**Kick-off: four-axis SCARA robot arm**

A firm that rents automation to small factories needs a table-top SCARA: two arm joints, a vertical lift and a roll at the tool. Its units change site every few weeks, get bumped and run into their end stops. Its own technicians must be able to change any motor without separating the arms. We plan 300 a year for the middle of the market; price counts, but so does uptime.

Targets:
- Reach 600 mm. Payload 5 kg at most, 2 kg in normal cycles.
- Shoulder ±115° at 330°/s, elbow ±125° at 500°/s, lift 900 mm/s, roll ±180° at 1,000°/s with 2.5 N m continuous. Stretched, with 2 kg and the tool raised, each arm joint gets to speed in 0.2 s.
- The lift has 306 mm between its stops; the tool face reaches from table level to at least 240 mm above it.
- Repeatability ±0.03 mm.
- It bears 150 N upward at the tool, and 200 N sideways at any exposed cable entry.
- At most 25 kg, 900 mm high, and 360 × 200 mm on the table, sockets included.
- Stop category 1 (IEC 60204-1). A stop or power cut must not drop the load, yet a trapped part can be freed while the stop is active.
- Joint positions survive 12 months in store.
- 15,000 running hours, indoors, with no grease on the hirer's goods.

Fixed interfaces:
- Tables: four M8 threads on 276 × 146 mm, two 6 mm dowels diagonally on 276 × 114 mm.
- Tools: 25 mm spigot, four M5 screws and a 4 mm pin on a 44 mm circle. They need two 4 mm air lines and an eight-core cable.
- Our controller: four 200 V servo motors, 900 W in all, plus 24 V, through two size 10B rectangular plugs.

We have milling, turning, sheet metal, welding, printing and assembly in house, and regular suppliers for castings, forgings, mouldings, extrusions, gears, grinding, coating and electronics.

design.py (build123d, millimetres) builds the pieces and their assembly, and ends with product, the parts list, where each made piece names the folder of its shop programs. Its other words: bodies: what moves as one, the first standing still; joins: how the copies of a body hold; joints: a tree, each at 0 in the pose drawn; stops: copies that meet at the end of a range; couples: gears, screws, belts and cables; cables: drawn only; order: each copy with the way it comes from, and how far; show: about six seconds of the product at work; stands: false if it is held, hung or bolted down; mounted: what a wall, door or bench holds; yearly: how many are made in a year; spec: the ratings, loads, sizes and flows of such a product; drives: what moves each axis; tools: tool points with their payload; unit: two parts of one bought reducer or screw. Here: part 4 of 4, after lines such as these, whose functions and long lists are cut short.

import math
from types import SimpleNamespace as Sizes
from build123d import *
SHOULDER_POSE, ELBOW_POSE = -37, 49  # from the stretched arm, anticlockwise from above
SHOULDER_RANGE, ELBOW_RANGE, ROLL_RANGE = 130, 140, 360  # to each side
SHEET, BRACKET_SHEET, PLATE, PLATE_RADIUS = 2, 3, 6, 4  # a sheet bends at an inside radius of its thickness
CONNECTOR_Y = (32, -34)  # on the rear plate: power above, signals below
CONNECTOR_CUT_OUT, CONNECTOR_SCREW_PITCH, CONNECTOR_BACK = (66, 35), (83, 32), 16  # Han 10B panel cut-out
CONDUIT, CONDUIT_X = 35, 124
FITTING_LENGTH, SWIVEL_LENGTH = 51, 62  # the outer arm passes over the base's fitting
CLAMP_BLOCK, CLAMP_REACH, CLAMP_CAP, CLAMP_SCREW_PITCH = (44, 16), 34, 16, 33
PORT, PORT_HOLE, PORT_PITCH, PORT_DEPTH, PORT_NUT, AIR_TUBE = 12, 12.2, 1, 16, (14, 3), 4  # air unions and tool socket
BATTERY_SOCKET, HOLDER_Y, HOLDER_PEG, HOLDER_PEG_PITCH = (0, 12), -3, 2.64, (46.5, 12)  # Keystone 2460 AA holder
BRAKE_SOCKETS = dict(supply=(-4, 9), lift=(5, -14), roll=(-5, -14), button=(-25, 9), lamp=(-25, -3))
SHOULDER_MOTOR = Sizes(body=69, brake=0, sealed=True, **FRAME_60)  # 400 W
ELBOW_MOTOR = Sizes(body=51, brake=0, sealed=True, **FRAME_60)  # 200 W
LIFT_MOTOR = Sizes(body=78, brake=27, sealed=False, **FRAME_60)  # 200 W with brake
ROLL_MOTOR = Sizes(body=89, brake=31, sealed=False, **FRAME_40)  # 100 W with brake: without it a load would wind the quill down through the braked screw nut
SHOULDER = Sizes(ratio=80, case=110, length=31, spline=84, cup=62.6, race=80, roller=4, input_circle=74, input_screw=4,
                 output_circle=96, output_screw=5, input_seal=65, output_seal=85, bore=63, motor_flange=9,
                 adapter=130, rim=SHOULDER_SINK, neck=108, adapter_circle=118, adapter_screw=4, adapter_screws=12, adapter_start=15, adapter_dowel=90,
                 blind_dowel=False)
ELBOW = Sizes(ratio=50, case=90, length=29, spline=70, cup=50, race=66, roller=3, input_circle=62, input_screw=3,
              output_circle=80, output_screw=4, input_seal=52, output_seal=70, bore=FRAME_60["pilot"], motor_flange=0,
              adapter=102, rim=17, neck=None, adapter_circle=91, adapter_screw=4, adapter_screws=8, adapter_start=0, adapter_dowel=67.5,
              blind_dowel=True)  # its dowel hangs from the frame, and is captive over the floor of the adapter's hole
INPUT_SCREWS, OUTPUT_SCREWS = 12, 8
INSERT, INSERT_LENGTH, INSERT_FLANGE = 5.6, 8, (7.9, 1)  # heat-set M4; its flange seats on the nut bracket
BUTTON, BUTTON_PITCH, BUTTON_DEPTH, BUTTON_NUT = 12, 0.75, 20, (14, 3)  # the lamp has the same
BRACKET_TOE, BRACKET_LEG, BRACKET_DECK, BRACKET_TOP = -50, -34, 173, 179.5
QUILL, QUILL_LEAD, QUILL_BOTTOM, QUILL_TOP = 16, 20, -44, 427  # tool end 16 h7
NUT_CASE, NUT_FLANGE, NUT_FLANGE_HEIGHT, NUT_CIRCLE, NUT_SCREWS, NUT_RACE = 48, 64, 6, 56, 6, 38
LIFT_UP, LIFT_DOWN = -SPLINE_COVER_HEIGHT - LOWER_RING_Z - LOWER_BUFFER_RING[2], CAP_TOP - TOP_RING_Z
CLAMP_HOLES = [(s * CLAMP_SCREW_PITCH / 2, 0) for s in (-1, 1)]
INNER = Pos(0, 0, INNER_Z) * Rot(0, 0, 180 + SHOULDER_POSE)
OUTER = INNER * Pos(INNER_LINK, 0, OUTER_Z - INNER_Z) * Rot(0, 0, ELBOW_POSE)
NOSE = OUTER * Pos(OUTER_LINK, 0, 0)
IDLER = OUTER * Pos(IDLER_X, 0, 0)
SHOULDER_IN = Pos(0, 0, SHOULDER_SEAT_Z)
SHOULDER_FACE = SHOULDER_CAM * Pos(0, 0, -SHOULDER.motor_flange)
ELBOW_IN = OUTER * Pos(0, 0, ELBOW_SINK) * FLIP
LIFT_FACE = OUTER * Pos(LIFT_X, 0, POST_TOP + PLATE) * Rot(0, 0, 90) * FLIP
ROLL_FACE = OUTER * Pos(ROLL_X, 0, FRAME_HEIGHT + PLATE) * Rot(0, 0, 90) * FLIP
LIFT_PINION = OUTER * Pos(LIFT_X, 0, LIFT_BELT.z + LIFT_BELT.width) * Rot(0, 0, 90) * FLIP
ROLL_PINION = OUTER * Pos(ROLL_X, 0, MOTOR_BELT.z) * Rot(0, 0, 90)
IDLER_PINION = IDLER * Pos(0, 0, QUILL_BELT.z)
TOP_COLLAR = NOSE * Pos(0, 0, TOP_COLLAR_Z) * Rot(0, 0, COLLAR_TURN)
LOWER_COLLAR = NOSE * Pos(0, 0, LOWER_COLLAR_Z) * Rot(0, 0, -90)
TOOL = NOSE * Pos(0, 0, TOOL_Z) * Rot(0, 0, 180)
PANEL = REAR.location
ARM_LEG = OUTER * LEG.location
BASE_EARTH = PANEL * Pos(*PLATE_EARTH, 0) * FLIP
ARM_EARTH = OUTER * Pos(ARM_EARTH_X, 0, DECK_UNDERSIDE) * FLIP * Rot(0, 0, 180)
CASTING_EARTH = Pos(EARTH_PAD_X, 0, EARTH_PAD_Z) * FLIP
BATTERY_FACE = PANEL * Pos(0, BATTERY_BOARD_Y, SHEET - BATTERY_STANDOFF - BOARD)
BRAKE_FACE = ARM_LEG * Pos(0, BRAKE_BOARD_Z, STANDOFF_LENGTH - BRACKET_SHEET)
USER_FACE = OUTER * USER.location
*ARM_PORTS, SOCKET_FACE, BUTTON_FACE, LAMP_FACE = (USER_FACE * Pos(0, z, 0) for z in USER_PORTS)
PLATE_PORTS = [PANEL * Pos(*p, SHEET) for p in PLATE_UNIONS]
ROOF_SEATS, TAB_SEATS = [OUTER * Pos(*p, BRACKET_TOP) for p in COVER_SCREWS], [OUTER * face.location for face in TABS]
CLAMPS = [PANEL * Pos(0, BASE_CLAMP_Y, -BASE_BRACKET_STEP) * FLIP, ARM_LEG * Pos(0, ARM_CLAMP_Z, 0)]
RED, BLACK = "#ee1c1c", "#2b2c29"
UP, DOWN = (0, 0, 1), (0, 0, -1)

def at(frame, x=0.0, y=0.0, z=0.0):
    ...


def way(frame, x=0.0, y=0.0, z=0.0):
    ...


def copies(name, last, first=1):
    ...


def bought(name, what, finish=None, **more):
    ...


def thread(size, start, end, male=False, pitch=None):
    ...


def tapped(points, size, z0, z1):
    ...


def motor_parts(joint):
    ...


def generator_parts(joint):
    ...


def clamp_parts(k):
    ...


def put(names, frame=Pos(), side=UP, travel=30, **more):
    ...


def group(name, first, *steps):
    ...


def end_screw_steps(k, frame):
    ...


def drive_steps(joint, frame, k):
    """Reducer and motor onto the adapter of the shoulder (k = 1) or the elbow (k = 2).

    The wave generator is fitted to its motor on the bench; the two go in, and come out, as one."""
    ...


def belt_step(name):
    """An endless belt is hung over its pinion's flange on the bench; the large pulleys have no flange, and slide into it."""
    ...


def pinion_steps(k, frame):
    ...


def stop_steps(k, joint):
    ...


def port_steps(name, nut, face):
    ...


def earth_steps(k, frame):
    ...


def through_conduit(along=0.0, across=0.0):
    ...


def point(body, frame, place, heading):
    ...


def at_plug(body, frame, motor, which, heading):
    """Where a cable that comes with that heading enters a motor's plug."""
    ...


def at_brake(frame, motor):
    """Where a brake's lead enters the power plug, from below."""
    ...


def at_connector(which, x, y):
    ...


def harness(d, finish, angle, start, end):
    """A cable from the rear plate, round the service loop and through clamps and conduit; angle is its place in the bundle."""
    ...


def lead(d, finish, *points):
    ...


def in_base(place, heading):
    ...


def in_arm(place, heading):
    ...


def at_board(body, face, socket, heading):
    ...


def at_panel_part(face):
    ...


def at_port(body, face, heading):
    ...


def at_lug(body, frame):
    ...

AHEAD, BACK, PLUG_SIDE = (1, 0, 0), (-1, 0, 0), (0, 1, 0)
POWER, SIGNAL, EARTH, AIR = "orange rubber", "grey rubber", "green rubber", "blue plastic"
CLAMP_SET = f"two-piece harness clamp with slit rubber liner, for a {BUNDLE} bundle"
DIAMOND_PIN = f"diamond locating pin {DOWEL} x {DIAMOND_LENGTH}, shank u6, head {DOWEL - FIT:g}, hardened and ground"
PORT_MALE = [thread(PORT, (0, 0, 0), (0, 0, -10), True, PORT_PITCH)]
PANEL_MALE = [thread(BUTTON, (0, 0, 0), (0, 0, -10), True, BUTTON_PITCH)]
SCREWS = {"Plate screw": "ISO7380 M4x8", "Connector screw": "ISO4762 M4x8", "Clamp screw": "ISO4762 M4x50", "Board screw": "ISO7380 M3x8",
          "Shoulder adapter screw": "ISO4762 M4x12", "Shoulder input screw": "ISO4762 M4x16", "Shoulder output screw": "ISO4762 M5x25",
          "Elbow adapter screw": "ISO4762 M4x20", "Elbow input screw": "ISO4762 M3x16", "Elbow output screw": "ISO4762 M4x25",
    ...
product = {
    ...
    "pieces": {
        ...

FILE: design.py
        **bought("Clamp cap", CLAMP_SET, "aluminium", material="aluminium 6061-T6", grams=19,
                 threads=tapped(CLAMP_HOLES, 4, CLAMP_REACH, CLAMP_REACH + CLAMP_CAP)),
        **bought("Clamp liner", CLAMP_SET, "black rubber", material="rubber EPDM", grams=4),
        **bought("Air union", "push-in bulkhead union for 4 tube, M12 x 1, 10 bar", "chrome", material="brass C360", grams=14, threads=PORT_MALE),
        **bought("Tool socket", "M12 panel socket, A-coded, 8 pins, 30 V 2 A", "chrome", grams=16, threads=PORT_MALE),
        **bought("Bulkhead nut", "bulkhead nut M12 x 1", "chrome", grams=1.5, threads=[thread(PORT, (0, 0, 0), (0, 0, PORT_NUT[1]), pitch=PORT_PITCH)]),
        **bought("Brake button", "push button 12 mm, momentary, 24 V 2 A", "black plastic", grams=9, threads=PANEL_MALE),
        **bought("Run lamp", "LED signal lamp 12 mm, 24 V 20 mA", "orange plastic", grams=7, threads=PANEL_MALE),
        **bought("Panel nut", "panel nut M12 x 0.75", "chrome", grams=1.5, threads=[thread(BUTTON, (0, 0, 0), (0, 0, BUTTON_NUT[1]), pitch=BUTTON_PITCH)]),
        **bought("Cover bush", "knurled flanged compression limiter for M3, 5 x 3", "blackened steel", material="free-cutting steel 11SMnPb30", grams=0.4),
        **bought("Cover insert", "flanged heat-set insert M4 x 8", "brass", material="brass C360", grams=1,
                 threads=tapped([(0, 0)], 4, 0, INSERT_LENGTH)),
        **bought("Earth lug", "ring terminal M4 for 1.5 mm2", "brass", material="copper", grams=1),
        **bought("Toothed lock washer", "toothed lock washer DIN 6798 A 4.3", "zinc steel", grams=0.15),
        **bought("Earth stud", "STUD M4x12"),
        **bought("Earth nut", "ISO4032 M4"),
        **bought("Clinch nut", "CLINCH M4"),
        **bought("Standoff", "STANDOFF M3x8"),
        **bought("Battery standoff", "STANDOFF M3x20"),
        **bought("Dowel", "ISO2338 4x12"),
        **bought("Shoulder dowel", "ISO2338 4x12"),
        **bought("Elbow dowel", "ISO2338 4x12"),
        **bought("Diamond pin", DIAMOND_PIN, "steel", material="bearing steel 100Cr6", grams=1),
        **bought("Shoulder diamond pin", DIAMOND_PIN, "steel", material="bearing steel 100Cr6", grams=1),
        **bought("Elbow diamond pin", DIAMOND_PIN, "steel", material="bearing steel 100Cr6", grams=1),
        **bought("Tension screw", "socket cap screw M4 x 16 with captive washer", "blackened steel", material="bolt steel 23MnB4", grams=2.7,
                 threads=[thread(4, (0, 0, 0), (0, 0, -15.2), True)]),
        **{name: {"bought": size, "finish": "blackened steel"} for name, size in SCREWS.items()},
    },
    "bodies": {
        "base": ["Base-1"],
        "shoulder rotor": ["Shoulder rotor-1", *generator_parts("Shoulder"), "Hub washer-1", "Hub screw-1"],
        "inner arm": ["Inner arm-1", "Stop stud-1", "Shoulder buffer-1", *copies("Shoulder output screw", OUTPUT_SCREWS),
                      *copies("Elbow output screw", OUTPUT_SCREWS), "Shoulder diamond pin-2", "Elbow diamond pin-2",
                      *[f"{j} {p}-1" for j in ("Shoulder", "Elbow") for p in ("output bearing", "flexspline", "output O-ring")]],
        "outer arm": ["Arm frame-1", "Stop stud-2", "Elbow buffer-1", "Elbow adapter-1", "Elbow circular spline-1", "Elbow crossed rollers-1",
                      "Lip seal-2", "Motor O-ring-2", "Elbow dowel-1", "Elbow diamond pin-1",
                      "Elbow input O-ring-1", *copies("Elbow adapter screw", ELBOW.adapter_screws), *copies("Elbow input screw", INPUT_SCREWS),
                      *[f"{j} {p}-1" for j in ("Elbow", "Lift", "Roll") for p in ("stator", "encoder")], "Lift brake-1", "Roll brake-1",
                      *copies("Motor screw", 8, 5), *copies("Lift motor screw", 4), *copies("Roll motor screw", 4),
                      "Lift motor plate-1", "Roll motor plate-1", *copies("Tension screw", 12),
                      "Idler carrier-1", *copies("Bearing outer ring", 2), "Circlip-1", "Lift belt-1", "Roll motor belt-1", "Roll quill belt-1",
                      "Spline nut bearing-1", "Screw nut bearing-1", *copies("Nut screw", NUT_SCREWS), *copies("Spline nut screw", NUT_SCREWS),
                      "Spline cover-1", *copies("Spline cover screw", 4), "Nut bracket-1", "Dowel-1", "Diamond pin-1",
                      *copies("Nut bracket screw", 4), "Stop cap-1",
                      *copies("Pillar", 2), *copies("Pillar screw", 2), "Arm bracket-1", *copies("Bracket foot screw", 2),
                      "Swivel fitting-1", "Locknut-1", *clamp_parts(2), *copies("Clamp screw", 4, 3), "Earth stud-2", "Earth lug-2", "Earth nut-2",
                      "Toothed lock washer-2", "Brake board-1", *copies("Standoff", 4), *copies("Board screw", 8, 5),
                      "Cover-1", *copies("Cover bush", 4), *copies("Cover screw", 2), *copies("Rim screw", 2), *copies("Cover insert", 2),
                      *copies("Nose screw", 2), "User panel-1", *copies("User panel screw", 2), "Brake button-1", "Run lamp-1", *copies("Panel nut", 2),
                      *copies("Air union", 4, 3), "Tool socket-1", *copies("Bulkhead nut", 5, 3)],
        "elbow rotor": ["Elbow rotor-1", *generator_parts("Elbow"), "Hub washer-2", "Hub screw-2"],
        "spline nut": ["Spline nut-1", "Roll pulley-1", *copies("Roll pulley screw", NUT_SCREWS)],
        "quill": ["Quill-1", "Top collar-1", "Lower collar-1", *copies("Collar screw", 2), "Buffer ring-1", "Lower buffer ring-1",
                  "Tool flange-1", "Flange clamp screw-1", "Flange set screw-1"],
        "screw nut": ["Screw nut-1", "Lift pulley-1", *copies("Lift pulley screw", NUT_SCREWS)],
        "lift rotor": ["Lift rotor-1", "Lift pinion-1", "Pinion set screw-3", "Hub washer-3", "Hub screw-3"],
        "idler": ["Idler shaft-1", *copies("Bearing inner ring", 2), "Idler pulley-1", "Idler pinion-1", "Pinion set screw-1", "Pinion clamp screw-1"],
        "roll rotor": ["Roll rotor-1", "Roll pinion-1", "Pinion set screw-2", "Pinion clamp screw-2"],
    },
    "joins": [
        # Standoffs, nuts and studs clinch: the sheet flows into their undercut. They are drawn at the hole's size
        *[[s, "Connector plate-1", "press"] for s in copies("Battery standoff", 4) + copies("Clinch nut", 10)],
        *[[s, "Base bracket-1", "press"] for s in copies("Clinch nut", 12, 11)],
        *[[s, "Arm bracket-1", "press"] for s in copies("Standoff", 4)],
        ["Earth stud-1", "Connector plate-1", "press"], ["Earth stud-2", "Arm bracket-1", "press"],
        # Bushes and inserts are knurled. They are drawn at the hole's size
        *[[s, "Cover-1", "press"] for s in copies("Cover bush", 4) + copies("Cover insert", 2)],
        ["Lip seal-1", "Shoulder stator-1", "press"], ["Lip seal-2", "Elbow stator-1", "press"],
        *[[r, "Idler shaft-1", "press"] for r in copies("Bearing inner ring", 2) + ["Idler pulley-1"]],
        # The dowels are m6 in H7; they are drawn at the nominal size
        *[[p, "Arm frame-1", "press"] for p in ("Dowel-1", "Elbow dowel-1")], ["Shoulder dowel-1", "Base-1", "press"],
        # A slotted punch holds each diamond pin's lands across the radius while it is pressed in
        ["Diamond pin-1", "Arm frame-1", "press"],
        *[[f"{j} diamond pin-{k}", seat, "press"] for j in ("Shoulder", "Elbow") for k, seat in ((1, f"{j} adapter-1"), (2, "Inner arm-1"))],
        ["Buffer ring-1", "Quill-1", "press"], ["Lower buffer ring-1", "Quill-1", "press"],
        ["Shoulder buffer-1", "Stop stud-1", "press"], ["Elbow buffer-1", "Stop stud-2", "press"],
        ["Circlip-1", "Idler carrier-1", "snap"],
        ["Top collar-1", "Quill-1", "clamp"], ["Lower collar-1", "Quill-1", "clamp"], ["Tool flange-1", "Quill-1", "clamp"],
        ["Idler pinion-1", "Idler shaft-1", "clamp"], ["Roll pinion-1", "Roll rotor-1", "clamp"],
    ],
    "joints": [
        {"name": "shoulder", "type": "hinge", "on": "base", "moves": "inner arm", "at": at(INNER), "axis": UP,
         "range": [-SHOULDER_RANGE - SHOULDER_POSE, SHOULDER_RANGE - SHOULDER_POSE]},
        {"name": "elbow", "type": "hinge", "on": "inner arm", "moves": "outer arm", "at": at(OUTER), "axis": UP,
         "range": [-ELBOW_RANGE - ELBOW_POSE, ELBOW_RANGE - ELBOW_POSE]},
        {"name": "roll", "type": "hinge", "on": "outer arm", "moves": "spline nut", "at": at(NOSE, z=20), "axis": UP, "range": [-ROLL_RANGE, ROLL_RANGE]},
        # The last 37 of the stroke lie below the foot, for work beside the table's edge.
        {"name": "lift", "type": "slide", "on": "spline nut", "moves": "quill", "at": at(NOSE, z=20), "axis": UP, "range": [LIFT_DOWN, LIFT_UP]},
        {"name": "shoulder rotor", "type": "hinge", "on": "base", "moves": "shoulder rotor", "at": at(SHOULDER_FACE), "axis": UP},
        {"name": "elbow rotor", "type": "hinge", "on": "outer arm", "moves": "elbow rotor", "at": at(ELBOW_IN), "axis": UP},
        {"name": "screw nut", "type": "hinge", "on": "outer arm", "moves": "screw nut", "at": at(NOSE, z=80), "axis": UP},
        {"name": "lift rotor", "type": "hinge", "on": "outer arm", "moves": "lift rotor", "at": at(LIFT_FACE), "axis": UP},
        {"name": "idler", "type": "hinge", "on": "outer arm", "moves": "idler", "at": at(IDLER, z=25), "axis": UP},
        {"name": "roll rotor", "type": "hinge", "on": "outer arm", "moves": "roll rotor", "at": at(ROLL_FACE), "axis": UP},
    ],
    "stops": [{"joint": "lift", "at": LIFT_DOWN, "between": ["Buffer ring-1", "Stop cap-1"]},
              {"joint": "lift", "at": LIFT_UP, "between": ["Lower buffer ring-1", "Spline cover-1"]}],
    "couples": [
        {"follows": "shoulder rotor", "drive": "shoulder", "ratio": -SHOULDER.ratio, "between": ["Shoulder wave generator-1", "Shoulder flexspline-1"], "unit": True},
        {"follows": "elbow rotor", "drive": "elbow", "ratio": ELBOW.ratio, "between": ["Elbow wave generator-1", "Elbow flexspline-1"], "unit": True},
        # The lift motor also turns the screw nut along with every roll, which keeps the height; here it follows the lift alone
        {"follows": "screw nut", "drive": "lift", "ratio": -360 / QUILL_LEAD, "between": ["Screw nut-1", "Quill-1"], "unit": True},
        {"follows": "lift rotor", "drive": "screw nut", "between": ["Lift pinion-1", "Lift pulley-1"], "belt": "Lift belt-1"},
        {"follows": "idler", "drive": "roll", "between": ["Idler pinion-1", "Roll pulley-1"], "belt": "Roll quill belt-1"},
        {"follows": "roll rotor", "drive": "idler", "between": ["Roll pinion-1", "Idler pulley-1"], "belt": "Roll motor belt-1"},
    ],
    # Shoulder and elbow peak at what their reducers bear, the roll at what its quill belt bears.
    "drives": [
        {"joint": "shoulder", "by": ["Shoulder stator-1", "Shoulder rotor-1"], "rated": 63, "peak": 137, "speed": 375},
        {"joint": "elbow", "by": ["Elbow stator-1", "Elbow rotor-1"], "rated": 22, "peak": 56, "speed": 600},
        {"joint": "lift", "by": ["Lift stator-1", "Lift rotor-1"], "rated": 250, "peak": 750, "speed": 1100, "brake": True, "with": "roll"},
        {"joint": "roll", "by": ["Roll stator-1", "Roll rotor-1"], "rated": 3.3, "peak": 7, "speed": 1200, "brake": True},
    ],
    # 2 kg is the rated load and 5 kg the most. With more load, or the quill far out, the controller lowers the arm's acceleration,
    # so that the quill's moment on the spline nut stays under 20 N m.
    "tools": [{"on": "Tool flange-1", "at": at(TOOL), "payload_kg": 5}],
    # Supply, all from the controller, whose drives trip on overload. Its stop circuit brakes the axes under power, drops the brake
    # output and then cuts the drives (stop category 1); it leaves the 24 V rail on, so the release button works after a stop.
    #   servo drives, 200 V three-phase: shoulder 2.8 A (8.4 peak), elbow and lift 1.5 A (4.6), roll 1.3 A (3.9); upper connector,
    #     10 A contacts, one orange 4 x 0.75 mm2 cable a motor
    #   upper connector, black 4 x 0.34 mm2 cable to the brake board, with a common return:
    #     24 V 1 A, never switched: through the board's fuse, the release button and the board's pulse timer to the lift and roll
    #       brakes (0.3 and 0.25 A), which open for 0.06 s in every 0.3 s: a load comes down in steps of 15 at most, and can't fall
    #     brake output, 24 V 1 A, switched by the controller and the stop circuit: the same brakes
    #     lamp output, 24 V 20 mA: the run lamp
    #   for the tool: 24 V 1 A and six signals, lower connector, grey 8 x 0.25 mm2 cable to the tool socket; two blue air tubes, 6 bar
    #   5 V 0.15 A an encoder, and its data: lower connector, one grey screened 3-pair cable an encoder
    #   3.6 V 40 uA an encoder while the controller is off: battery board, joined to the encoder cables at the lower connector
    #   earth, 1.5 mm2 from the upper connector to each of: the rear plate's stud, the base casting's screw, the outer arm's stud;
    #     each motor has its own core as well
    "cables": [
        lead(CONDUIT, f"{BLACK} plastic", *through_conduit()),
        lead(6, POWER, at_connector(0, 26, -13), in_base((116, 30, 99), (-2, 1, -6)), in_base((74, 57, 65), (-2, 1, 1)),
             in_base((58, 54, 115), (1, -1, 3)), at_plug("base", SHOULDER_FACE, SHOULDER_MOTOR, "power", BACK)),
        lead(5.5, SIGNAL, at_connector(1, -13, -13), in_base((70, -35, 32), (-5, -6, 2)), in_base((82, -32, 132), (0, 1, 1)),
             at_plug("base", SHOULDER_FACE, SHOULDER_MOTOR, "encoder", BACK)),
        harness(6, POWER, 225, [at_connector(0, -15, -12), in_base((115, -7, 102), (-2, 1, -5))],
                [in_arm((20, -10, 101), (1, 0, -1)), at_plug("outer arm", ELBOW_IN, ELBOW_MOTOR, "power", UP)]),
        harness(5.5, SIGNAL, 315, [at_connector(1, 23, -12)],
                [in_arm((-4, 4, 121), (3, 1, -6)), in_arm((19, 7, 106), (3, 0, -1)), at_plug("outer arm", ELBOW_IN, ELBOW_MOTOR, "encoder", UP)]),
        harness(6, POWER, 135, [at_connector(0, -26, -12), in_base((111, -18, 70), (-2, 1, -4))],
                [in_arm((24, 10, 117), (6, 3, -2)), in_arm((57, 24, 120), (3, 1, 1)),
                 at_plug("outer arm", LIFT_FACE, LIFT_MOTOR, "power", PLUG_SIDE)]),
        harness(5.5, SIGNAL, 180, [at_connector(1, -25, -11)],
                [in_arm((22, 2, 119), (6, 3, -2)), in_arm((76, 29, 154), (6, 2, 3)),
                 at_plug("outer arm", LIFT_FACE, LIFT_MOTOR, "encoder", PLUG_SIDE)]),
        harness(6, POWER, 45, [at_connector(0, 3, -12), in_base((123, 3, 86), (-1, 0, -5))],
                [in_arm((20, 21, 112), (6, 3, -4)), at_plug("outer arm", ROLL_FACE, ROLL_MOTOR, "power", PLUG_SIDE)]),
        harness(5.5, SIGNAL, 90, [at_connector(1, -7, -13)],
                [in_arm((21, 15, 119), (4, 2, -1)), at_plug("outer arm", ROLL_FACE, ROLL_MOTOR, "encoder", PLUG_SIDE)]),
        harness(4.5, "black rubber", 263, [at_connector(0, 20, -12), in_base((111, 14, 87), (-1, -1, -3))],
                [in_arm((-10, -6, 128), (-4, 1, -4)), at_board("outer arm", BRAKE_FACE, BRAKE_SOCKETS["supply"], DOWN)]),
        harness(3, EARTH, 287, [at_connector(0, -8, -12), in_base((124, -3, 103), (-1, 1, -6))],
                [in_arm((-10, 0, 110), (1, -2, -3)), in_arm((3, -15, 105), (5, -4, 3)), at_lug("outer arm", ARM_EARTH)]),
        lead(3, EARTH, at_connector(0, 1, 12), in_base((135, 12, 152), (0, 1, -2)), in_base((160, 14, 128), (5, -3, -1)),
             at_lug("base", BASE_EARTH)),
        lead(3, EARTH, at_connector(0, 23, -9), in_base((57, 37, 96), (-4, 0, 3)), in_base((100, 13, 208), (0, -1, 2)),
             at_lug("base", CASTING_EARTH)),
        lead(3, "black rubber", point("base", BATTERY_FACE, (*BATTERY_SOCKET, -2), DOWN), in_base((131, 10, 77), (0, 6, 5)),
             point("base", PANEL, (26, CONNECTOR_Y[1] - 8, SHEET - CONNECTOR_BACK), UP)),
        lead(3.5, "black rubber", at_board("outer arm", BRAKE_FACE, BRAKE_SOCKETS["lift"], UP), in_arm((58, 25, 92), (4, 1, 0)),
             in_arm((108, 33, 97), (6, 1, 2)), at_brake(LIFT_FACE, LIFT_MOTOR)),
        lead(3.5, "black rubber", at_board("outer arm", BRAKE_FACE, BRAKE_SOCKETS["roll"], UP), in_arm((53, 20, 84), (3, 1, 0)),
             at_brake(ROLL_FACE, ROLL_MOTOR)),
        # these five end on the fixed user panel, without slack, behind the motors
        lead(3, "black rubber", at_board("outer arm", BRAKE_FACE, BRAKE_SOCKETS["button"], UP), in_arm((13, -17, 130), (6, -3, 1)),
             at_panel_part(BUTTON_FACE)),
        lead(3, "black rubber", at_board("outer arm", BRAKE_FACE, BRAKE_SOCKETS["lamp"], UP), in_arm((25, -16, 142), (-1, -2, 3)),
             at_panel_part(LAMP_FACE)),
        harness(5.5, SIGNAL, 0, [at_connector(1, 13, -12)], [in_arm((7, 2, 120), (6, -3, -4)), at_port("outer arm", SOCKET_FACE, UP)]),
        harness(AIR_TUBE, AIR, 120, [at_port("base", PLATE_PORTS[0], DOWN), in_base((129, 11, 175), (-2, -1, -4)),
                 in_base((117, 1, 94), (-1, 0, -5))],
                [in_arm((22, 7, 111), (2, -1, -1)), in_arm((32, -16, 82), (-4, -3, -4)), at_port("outer arm", ARM_PORTS[0], UP)]),
        harness(AIR_TUBE, AIR, 240, [at_port("base", PLATE_PORTS[1], DOWN), in_base((131, 33, 181), (-3, -1, -4)),
                 in_base((116, 15, 116), (0, -1, -4))],
                [in_arm((1, -8, 118), (1, -1, -2)), at_port("outer arm", ARM_PORTS[1], UP)]),
    ],
    "order": [
        {"put": ["Base-1"]},
        put("Shoulder dowel-1", travel=20),
        group("shoulder drive", "Shoulder adapter-1", *drive_steps("Shoulder", SHOULDER_IN, 1)),
        put("@shoulder drive", travel=130), put(copies("Shoulder adapter screw", SHOULDER.adapter_screws), travel=55),
        *[put(name, side=DOWN, travel=260) for name in ("Earth lug-3", "Toothed lock washer-3", "Earth screw-1")],
        group("inner arm", "Inner arm-1", put("Shoulder diamond pin-2", side=DOWN, travel=40), put("Elbow diamond pin-2", travel=40),
              *stop_steps(1, "Shoulder")),
        put("@inner arm", travel=50), put(copies("Shoulder output screw", OUTPUT_SCREWS), travel=40),
        put("Fitting washer-1"), put("Base fitting-1"),
        put("Bottom plate-1", side=DOWN, travel=20), put(copies("Plate screw", 6), side=DOWN, travel=20),
        group("outer arm", "Arm frame-1", put(["Dowel-1", "Diamond pin-1"], travel=15), put("Elbow dowel-1", ELBOW_IN),
              put("Elbow adapter-1", ELBOW_IN), put(copies("Elbow adapter screw", ELBOW.adapter_screws), ELBOW_IN), *drive_steps("Elbow", ELBOW_IN, 2),
              put(["Spline nut-1", "Spline nut bearing-1"], side=DOWN, travel=55), put(copies("Spline nut screw", NUT_SCREWS), side=DOWN),
              put("Spline cover-1", side=DOWN, travel=15), put(copies("Spline cover screw", 4), side=DOWN, travel=15),
              put("Roll pulley-1"), put(copies("Roll pulley screw", NUT_SCREWS), travel=20),
              group("roll motor", "Roll motor plate-1", put(motor_parts("Roll"), travel=35), put(copies("Roll motor screw", 4), travel=115),
                    put("Roll pinion-1", side=DOWN), *pinion_steps(2, ROLL_PINION), belt_step("Roll motor belt")),
              put("@roll motor", travel=90),
              group("spindle", "Idler shaft-1", put(["Bearing inner ring-1", "Bearing outer ring-1"], side=DOWN, travel=20),
                    put(["Bearing inner ring-2", "Bearing outer ring-2"], travel=40)),
              group("idler", "Idler carrier-1", put("@spindle", travel=35), put("Circlip-1", travel=35), put("Idler pulley-1", side=DOWN, travel=20),
                    put("Idler pinion-1", travel=35), *pinion_steps(1, IDLER_PINION), belt_step("Roll quill belt")),
              put("@idler", travel=70),
              # Each unit is drawn back in its slots by a force gauge and screwed down: first the idler, then the motors
              put(copies("Tension screw", 8, 5)), put(copies("Tension screw", 4)),
              group("lift motor", "Lift motor plate-1", put(motor_parts("Lift"), travel=40), put(copies("Lift motor screw", 4), travel=100),
                    put("Lift pinion-1", side=DOWN), *end_screw_steps(3, LIFT_FACE), put("Pinion set screw-3", LIFT_PINION, AHEAD, 15),
                    belt_step("Lift belt")),
              put("@lift motor", travel=80),
              group("quill", "Nut bracket-1", put(["Quill-1", "Screw nut-1", "Screw nut bearing-1"], travel=140),
                    put("Stop cap-1", travel=345), put(copies("Nut screw", NUT_SCREWS)),
                    put("Lift pulley-1", side=DOWN, travel=120), put(copies("Lift pulley screw", NUT_SCREWS), side=DOWN, travel=40)),
              put("@quill", travel=120), put(copies("Nut bracket screw", 4), travel=75), put(copies("Tension screw", 12, 9)),
              *stop_steps(2, "Elbow"), put(copies("Pillar", 2))),
        put("@outer arm", travel=60), put(copies("Elbow output screw", OUTPUT_SCREWS), side=DOWN, travel=40),
        group("arm bracket", "Arm bracket-1", put(copies("Standoff", 4), ARM_LEG, DOWN, 15), put("Earth stud-2", travel=15),
              *earth_steps(2, ARM_EARTH), put("Brake board-1", ARM_LEG, UP, 20), put(copies("Board screw", 8, 5), ARM_LEG, UP, 15),
              put("Swivel fitting-1"), put("Locknut-1", side=DOWN, travel=15)),
        put("@arm bracket", travel=160), put(copies("Bracket foot screw", 2), travel=20), put(copies("Pillar screw", 2), travel=15),
        put(clamp_parts(2), ARM_LEG, (1, 0, 0), 70), put(copies("Clamp screw", 4, 3), ARM_LEG, DOWN, 55),
        group("user panel", "User panel-1", put("Brake button-1", BUTTON_FACE), put("Panel nut-1", BUTTON_FACE, DOWN, 25),
              put("Run lamp-1", LAMP_FACE), put("Panel nut-2", LAMP_FACE, DOWN, 25), *port_steps("Tool socket-1", 5, SOCKET_FACE),
              *[step for k, face in enumerate(ARM_PORTS, 3) for step in port_steps(f"Air union-{k}", k, face)]),
        put("@user panel", USER_FACE, UP, 40), put("User panel screw-1", USER_FACE, UP, 15), put("User panel screw-2", travel=15),
        group("cover", "Cover-1", put(copies("Cover insert", 2), side=DOWN, travel=75),
              *[put(f"Cover bush-{k}", seat, UP, 10) for k, seat in enumerate(ROOF_SEATS + TAB_SEATS, 1)]),
        put("@cover", travel=420), put(copies("Nose screw", 2), side=DOWN, travel=100),
        *[put(f"Rim screw-{k}", seat, UP, 15) for k, seat in enumerate(TAB_SEATS, 1)], put(copies("Cover screw", 2), travel=15),
        # The cover's hole is closed, so it goes over the conduit while that is still free at the base. Only now is the harness led into
        # the base: its clamp is slid on slack and tightened through the window, and its crimped contacts are pushed into the connectors
        group("base bracket", "Base bracket-1", put(copies("Clinch nut", 12, 11), PANEL, DOWN, 10),
              put(clamp_parts(1), CLAMPS[0], UP, 15), put(copies("Clamp screw", 2), CLAMPS[0], DOWN, 55)),
        {"put": ["@base bracket"], "path": [[0, 0, -30], [80, 0, 0]]}, put(copies("Base bracket screw", 2), PANEL),
        group("rear panel", "Connector plate-1", put(copies("Battery standoff", 4), PANEL), put(copies("Clinch nut", 10), PANEL, DOWN, 10),
              put("Earth stud-1", BASE_EARTH, DOWN, 15), *earth_steps(1, BASE_EARTH),
              *[step for k, face in enumerate(PLATE_PORTS, 1) for step in port_steps(f"Air union-{k}", k, face)],
              *[put([f"Connector-{k}", *copies("Connector latch", 2 * k, 2 * k - 1)], PANEL) for k in (1, 2)],
              put(copies("Connector screw", 8), PANEL, UP, 50),
              put("Battery board-1", PANEL, DOWN), put(copies("Board screw", 4), PANEL, DOWN, 20)),
        put("@rear panel", PANEL, UP, 50), put(copies("Plate screw", 12, 7), PANEL, UP, 20),
        put("Battery lid-1", PANEL, UP, 50), put(copies("Plate screw", 14, 13), PANEL, UP, 20),
        put("Buffer ring-1", travel=20), put("Top collar-1", travel=20), put("Collar screw-1", TOP_COLLAR, (0, 1, 0), 25),
        put("Lower buffer ring-1", side=DOWN, travel=50), put("Lower collar-1", side=DOWN, travel=50), put("Collar screw-2", LOWER_COLLAR, (0, 1, 0), 25),
        put("Tool flange-1", side=DOWN, travel=35), put("Flange set screw-1", TOOL, (0, 1, 0), 15), put("Flange clamp screw-1", TOOL, (0, 1, 0), 30),
    ],
    "show": [
        {"move": {"shoulder": -15, "elbow": -10, "roll": 90}, "seconds": 0.7},
        {"move": {"lift": -230}, "seconds": 0.6}, {"move": {"lift": -20}, "seconds": 0.6},
        {"move": {"shoulder": 70, "elbow": 25, "roll": -270}, "seconds": 1.3},
        {"move": {"lift": -230}, "seconds": 0.6}, {"move": {"lift": -20}, "seconds": 0.6},
        {"move": {"shoulder": 45, "elbow": -120, "roll": -90}, "seconds": 1.0},
        {"move": {"shoulder": 0, "elbow": 0, "roll": 0, "lift": 0}, "seconds": 1.0},
    ],
    "stands": False,
    "mounted": ["Base-1"],
    "spec": {"grams": 22000, "volts": 200, "watts": 900,
             "loads": [{"on": "Tool flange-1", "newtons": 150, "way": UP, "at": at(TOOL)},
                       {"on": "Swivel fitting-1", "newtons": 200, "way": way(OUTER, 0, 1, 0), "at": at(OUTER, z=BRACKET_DECK + SWIVEL_LENGTH)}]},
}
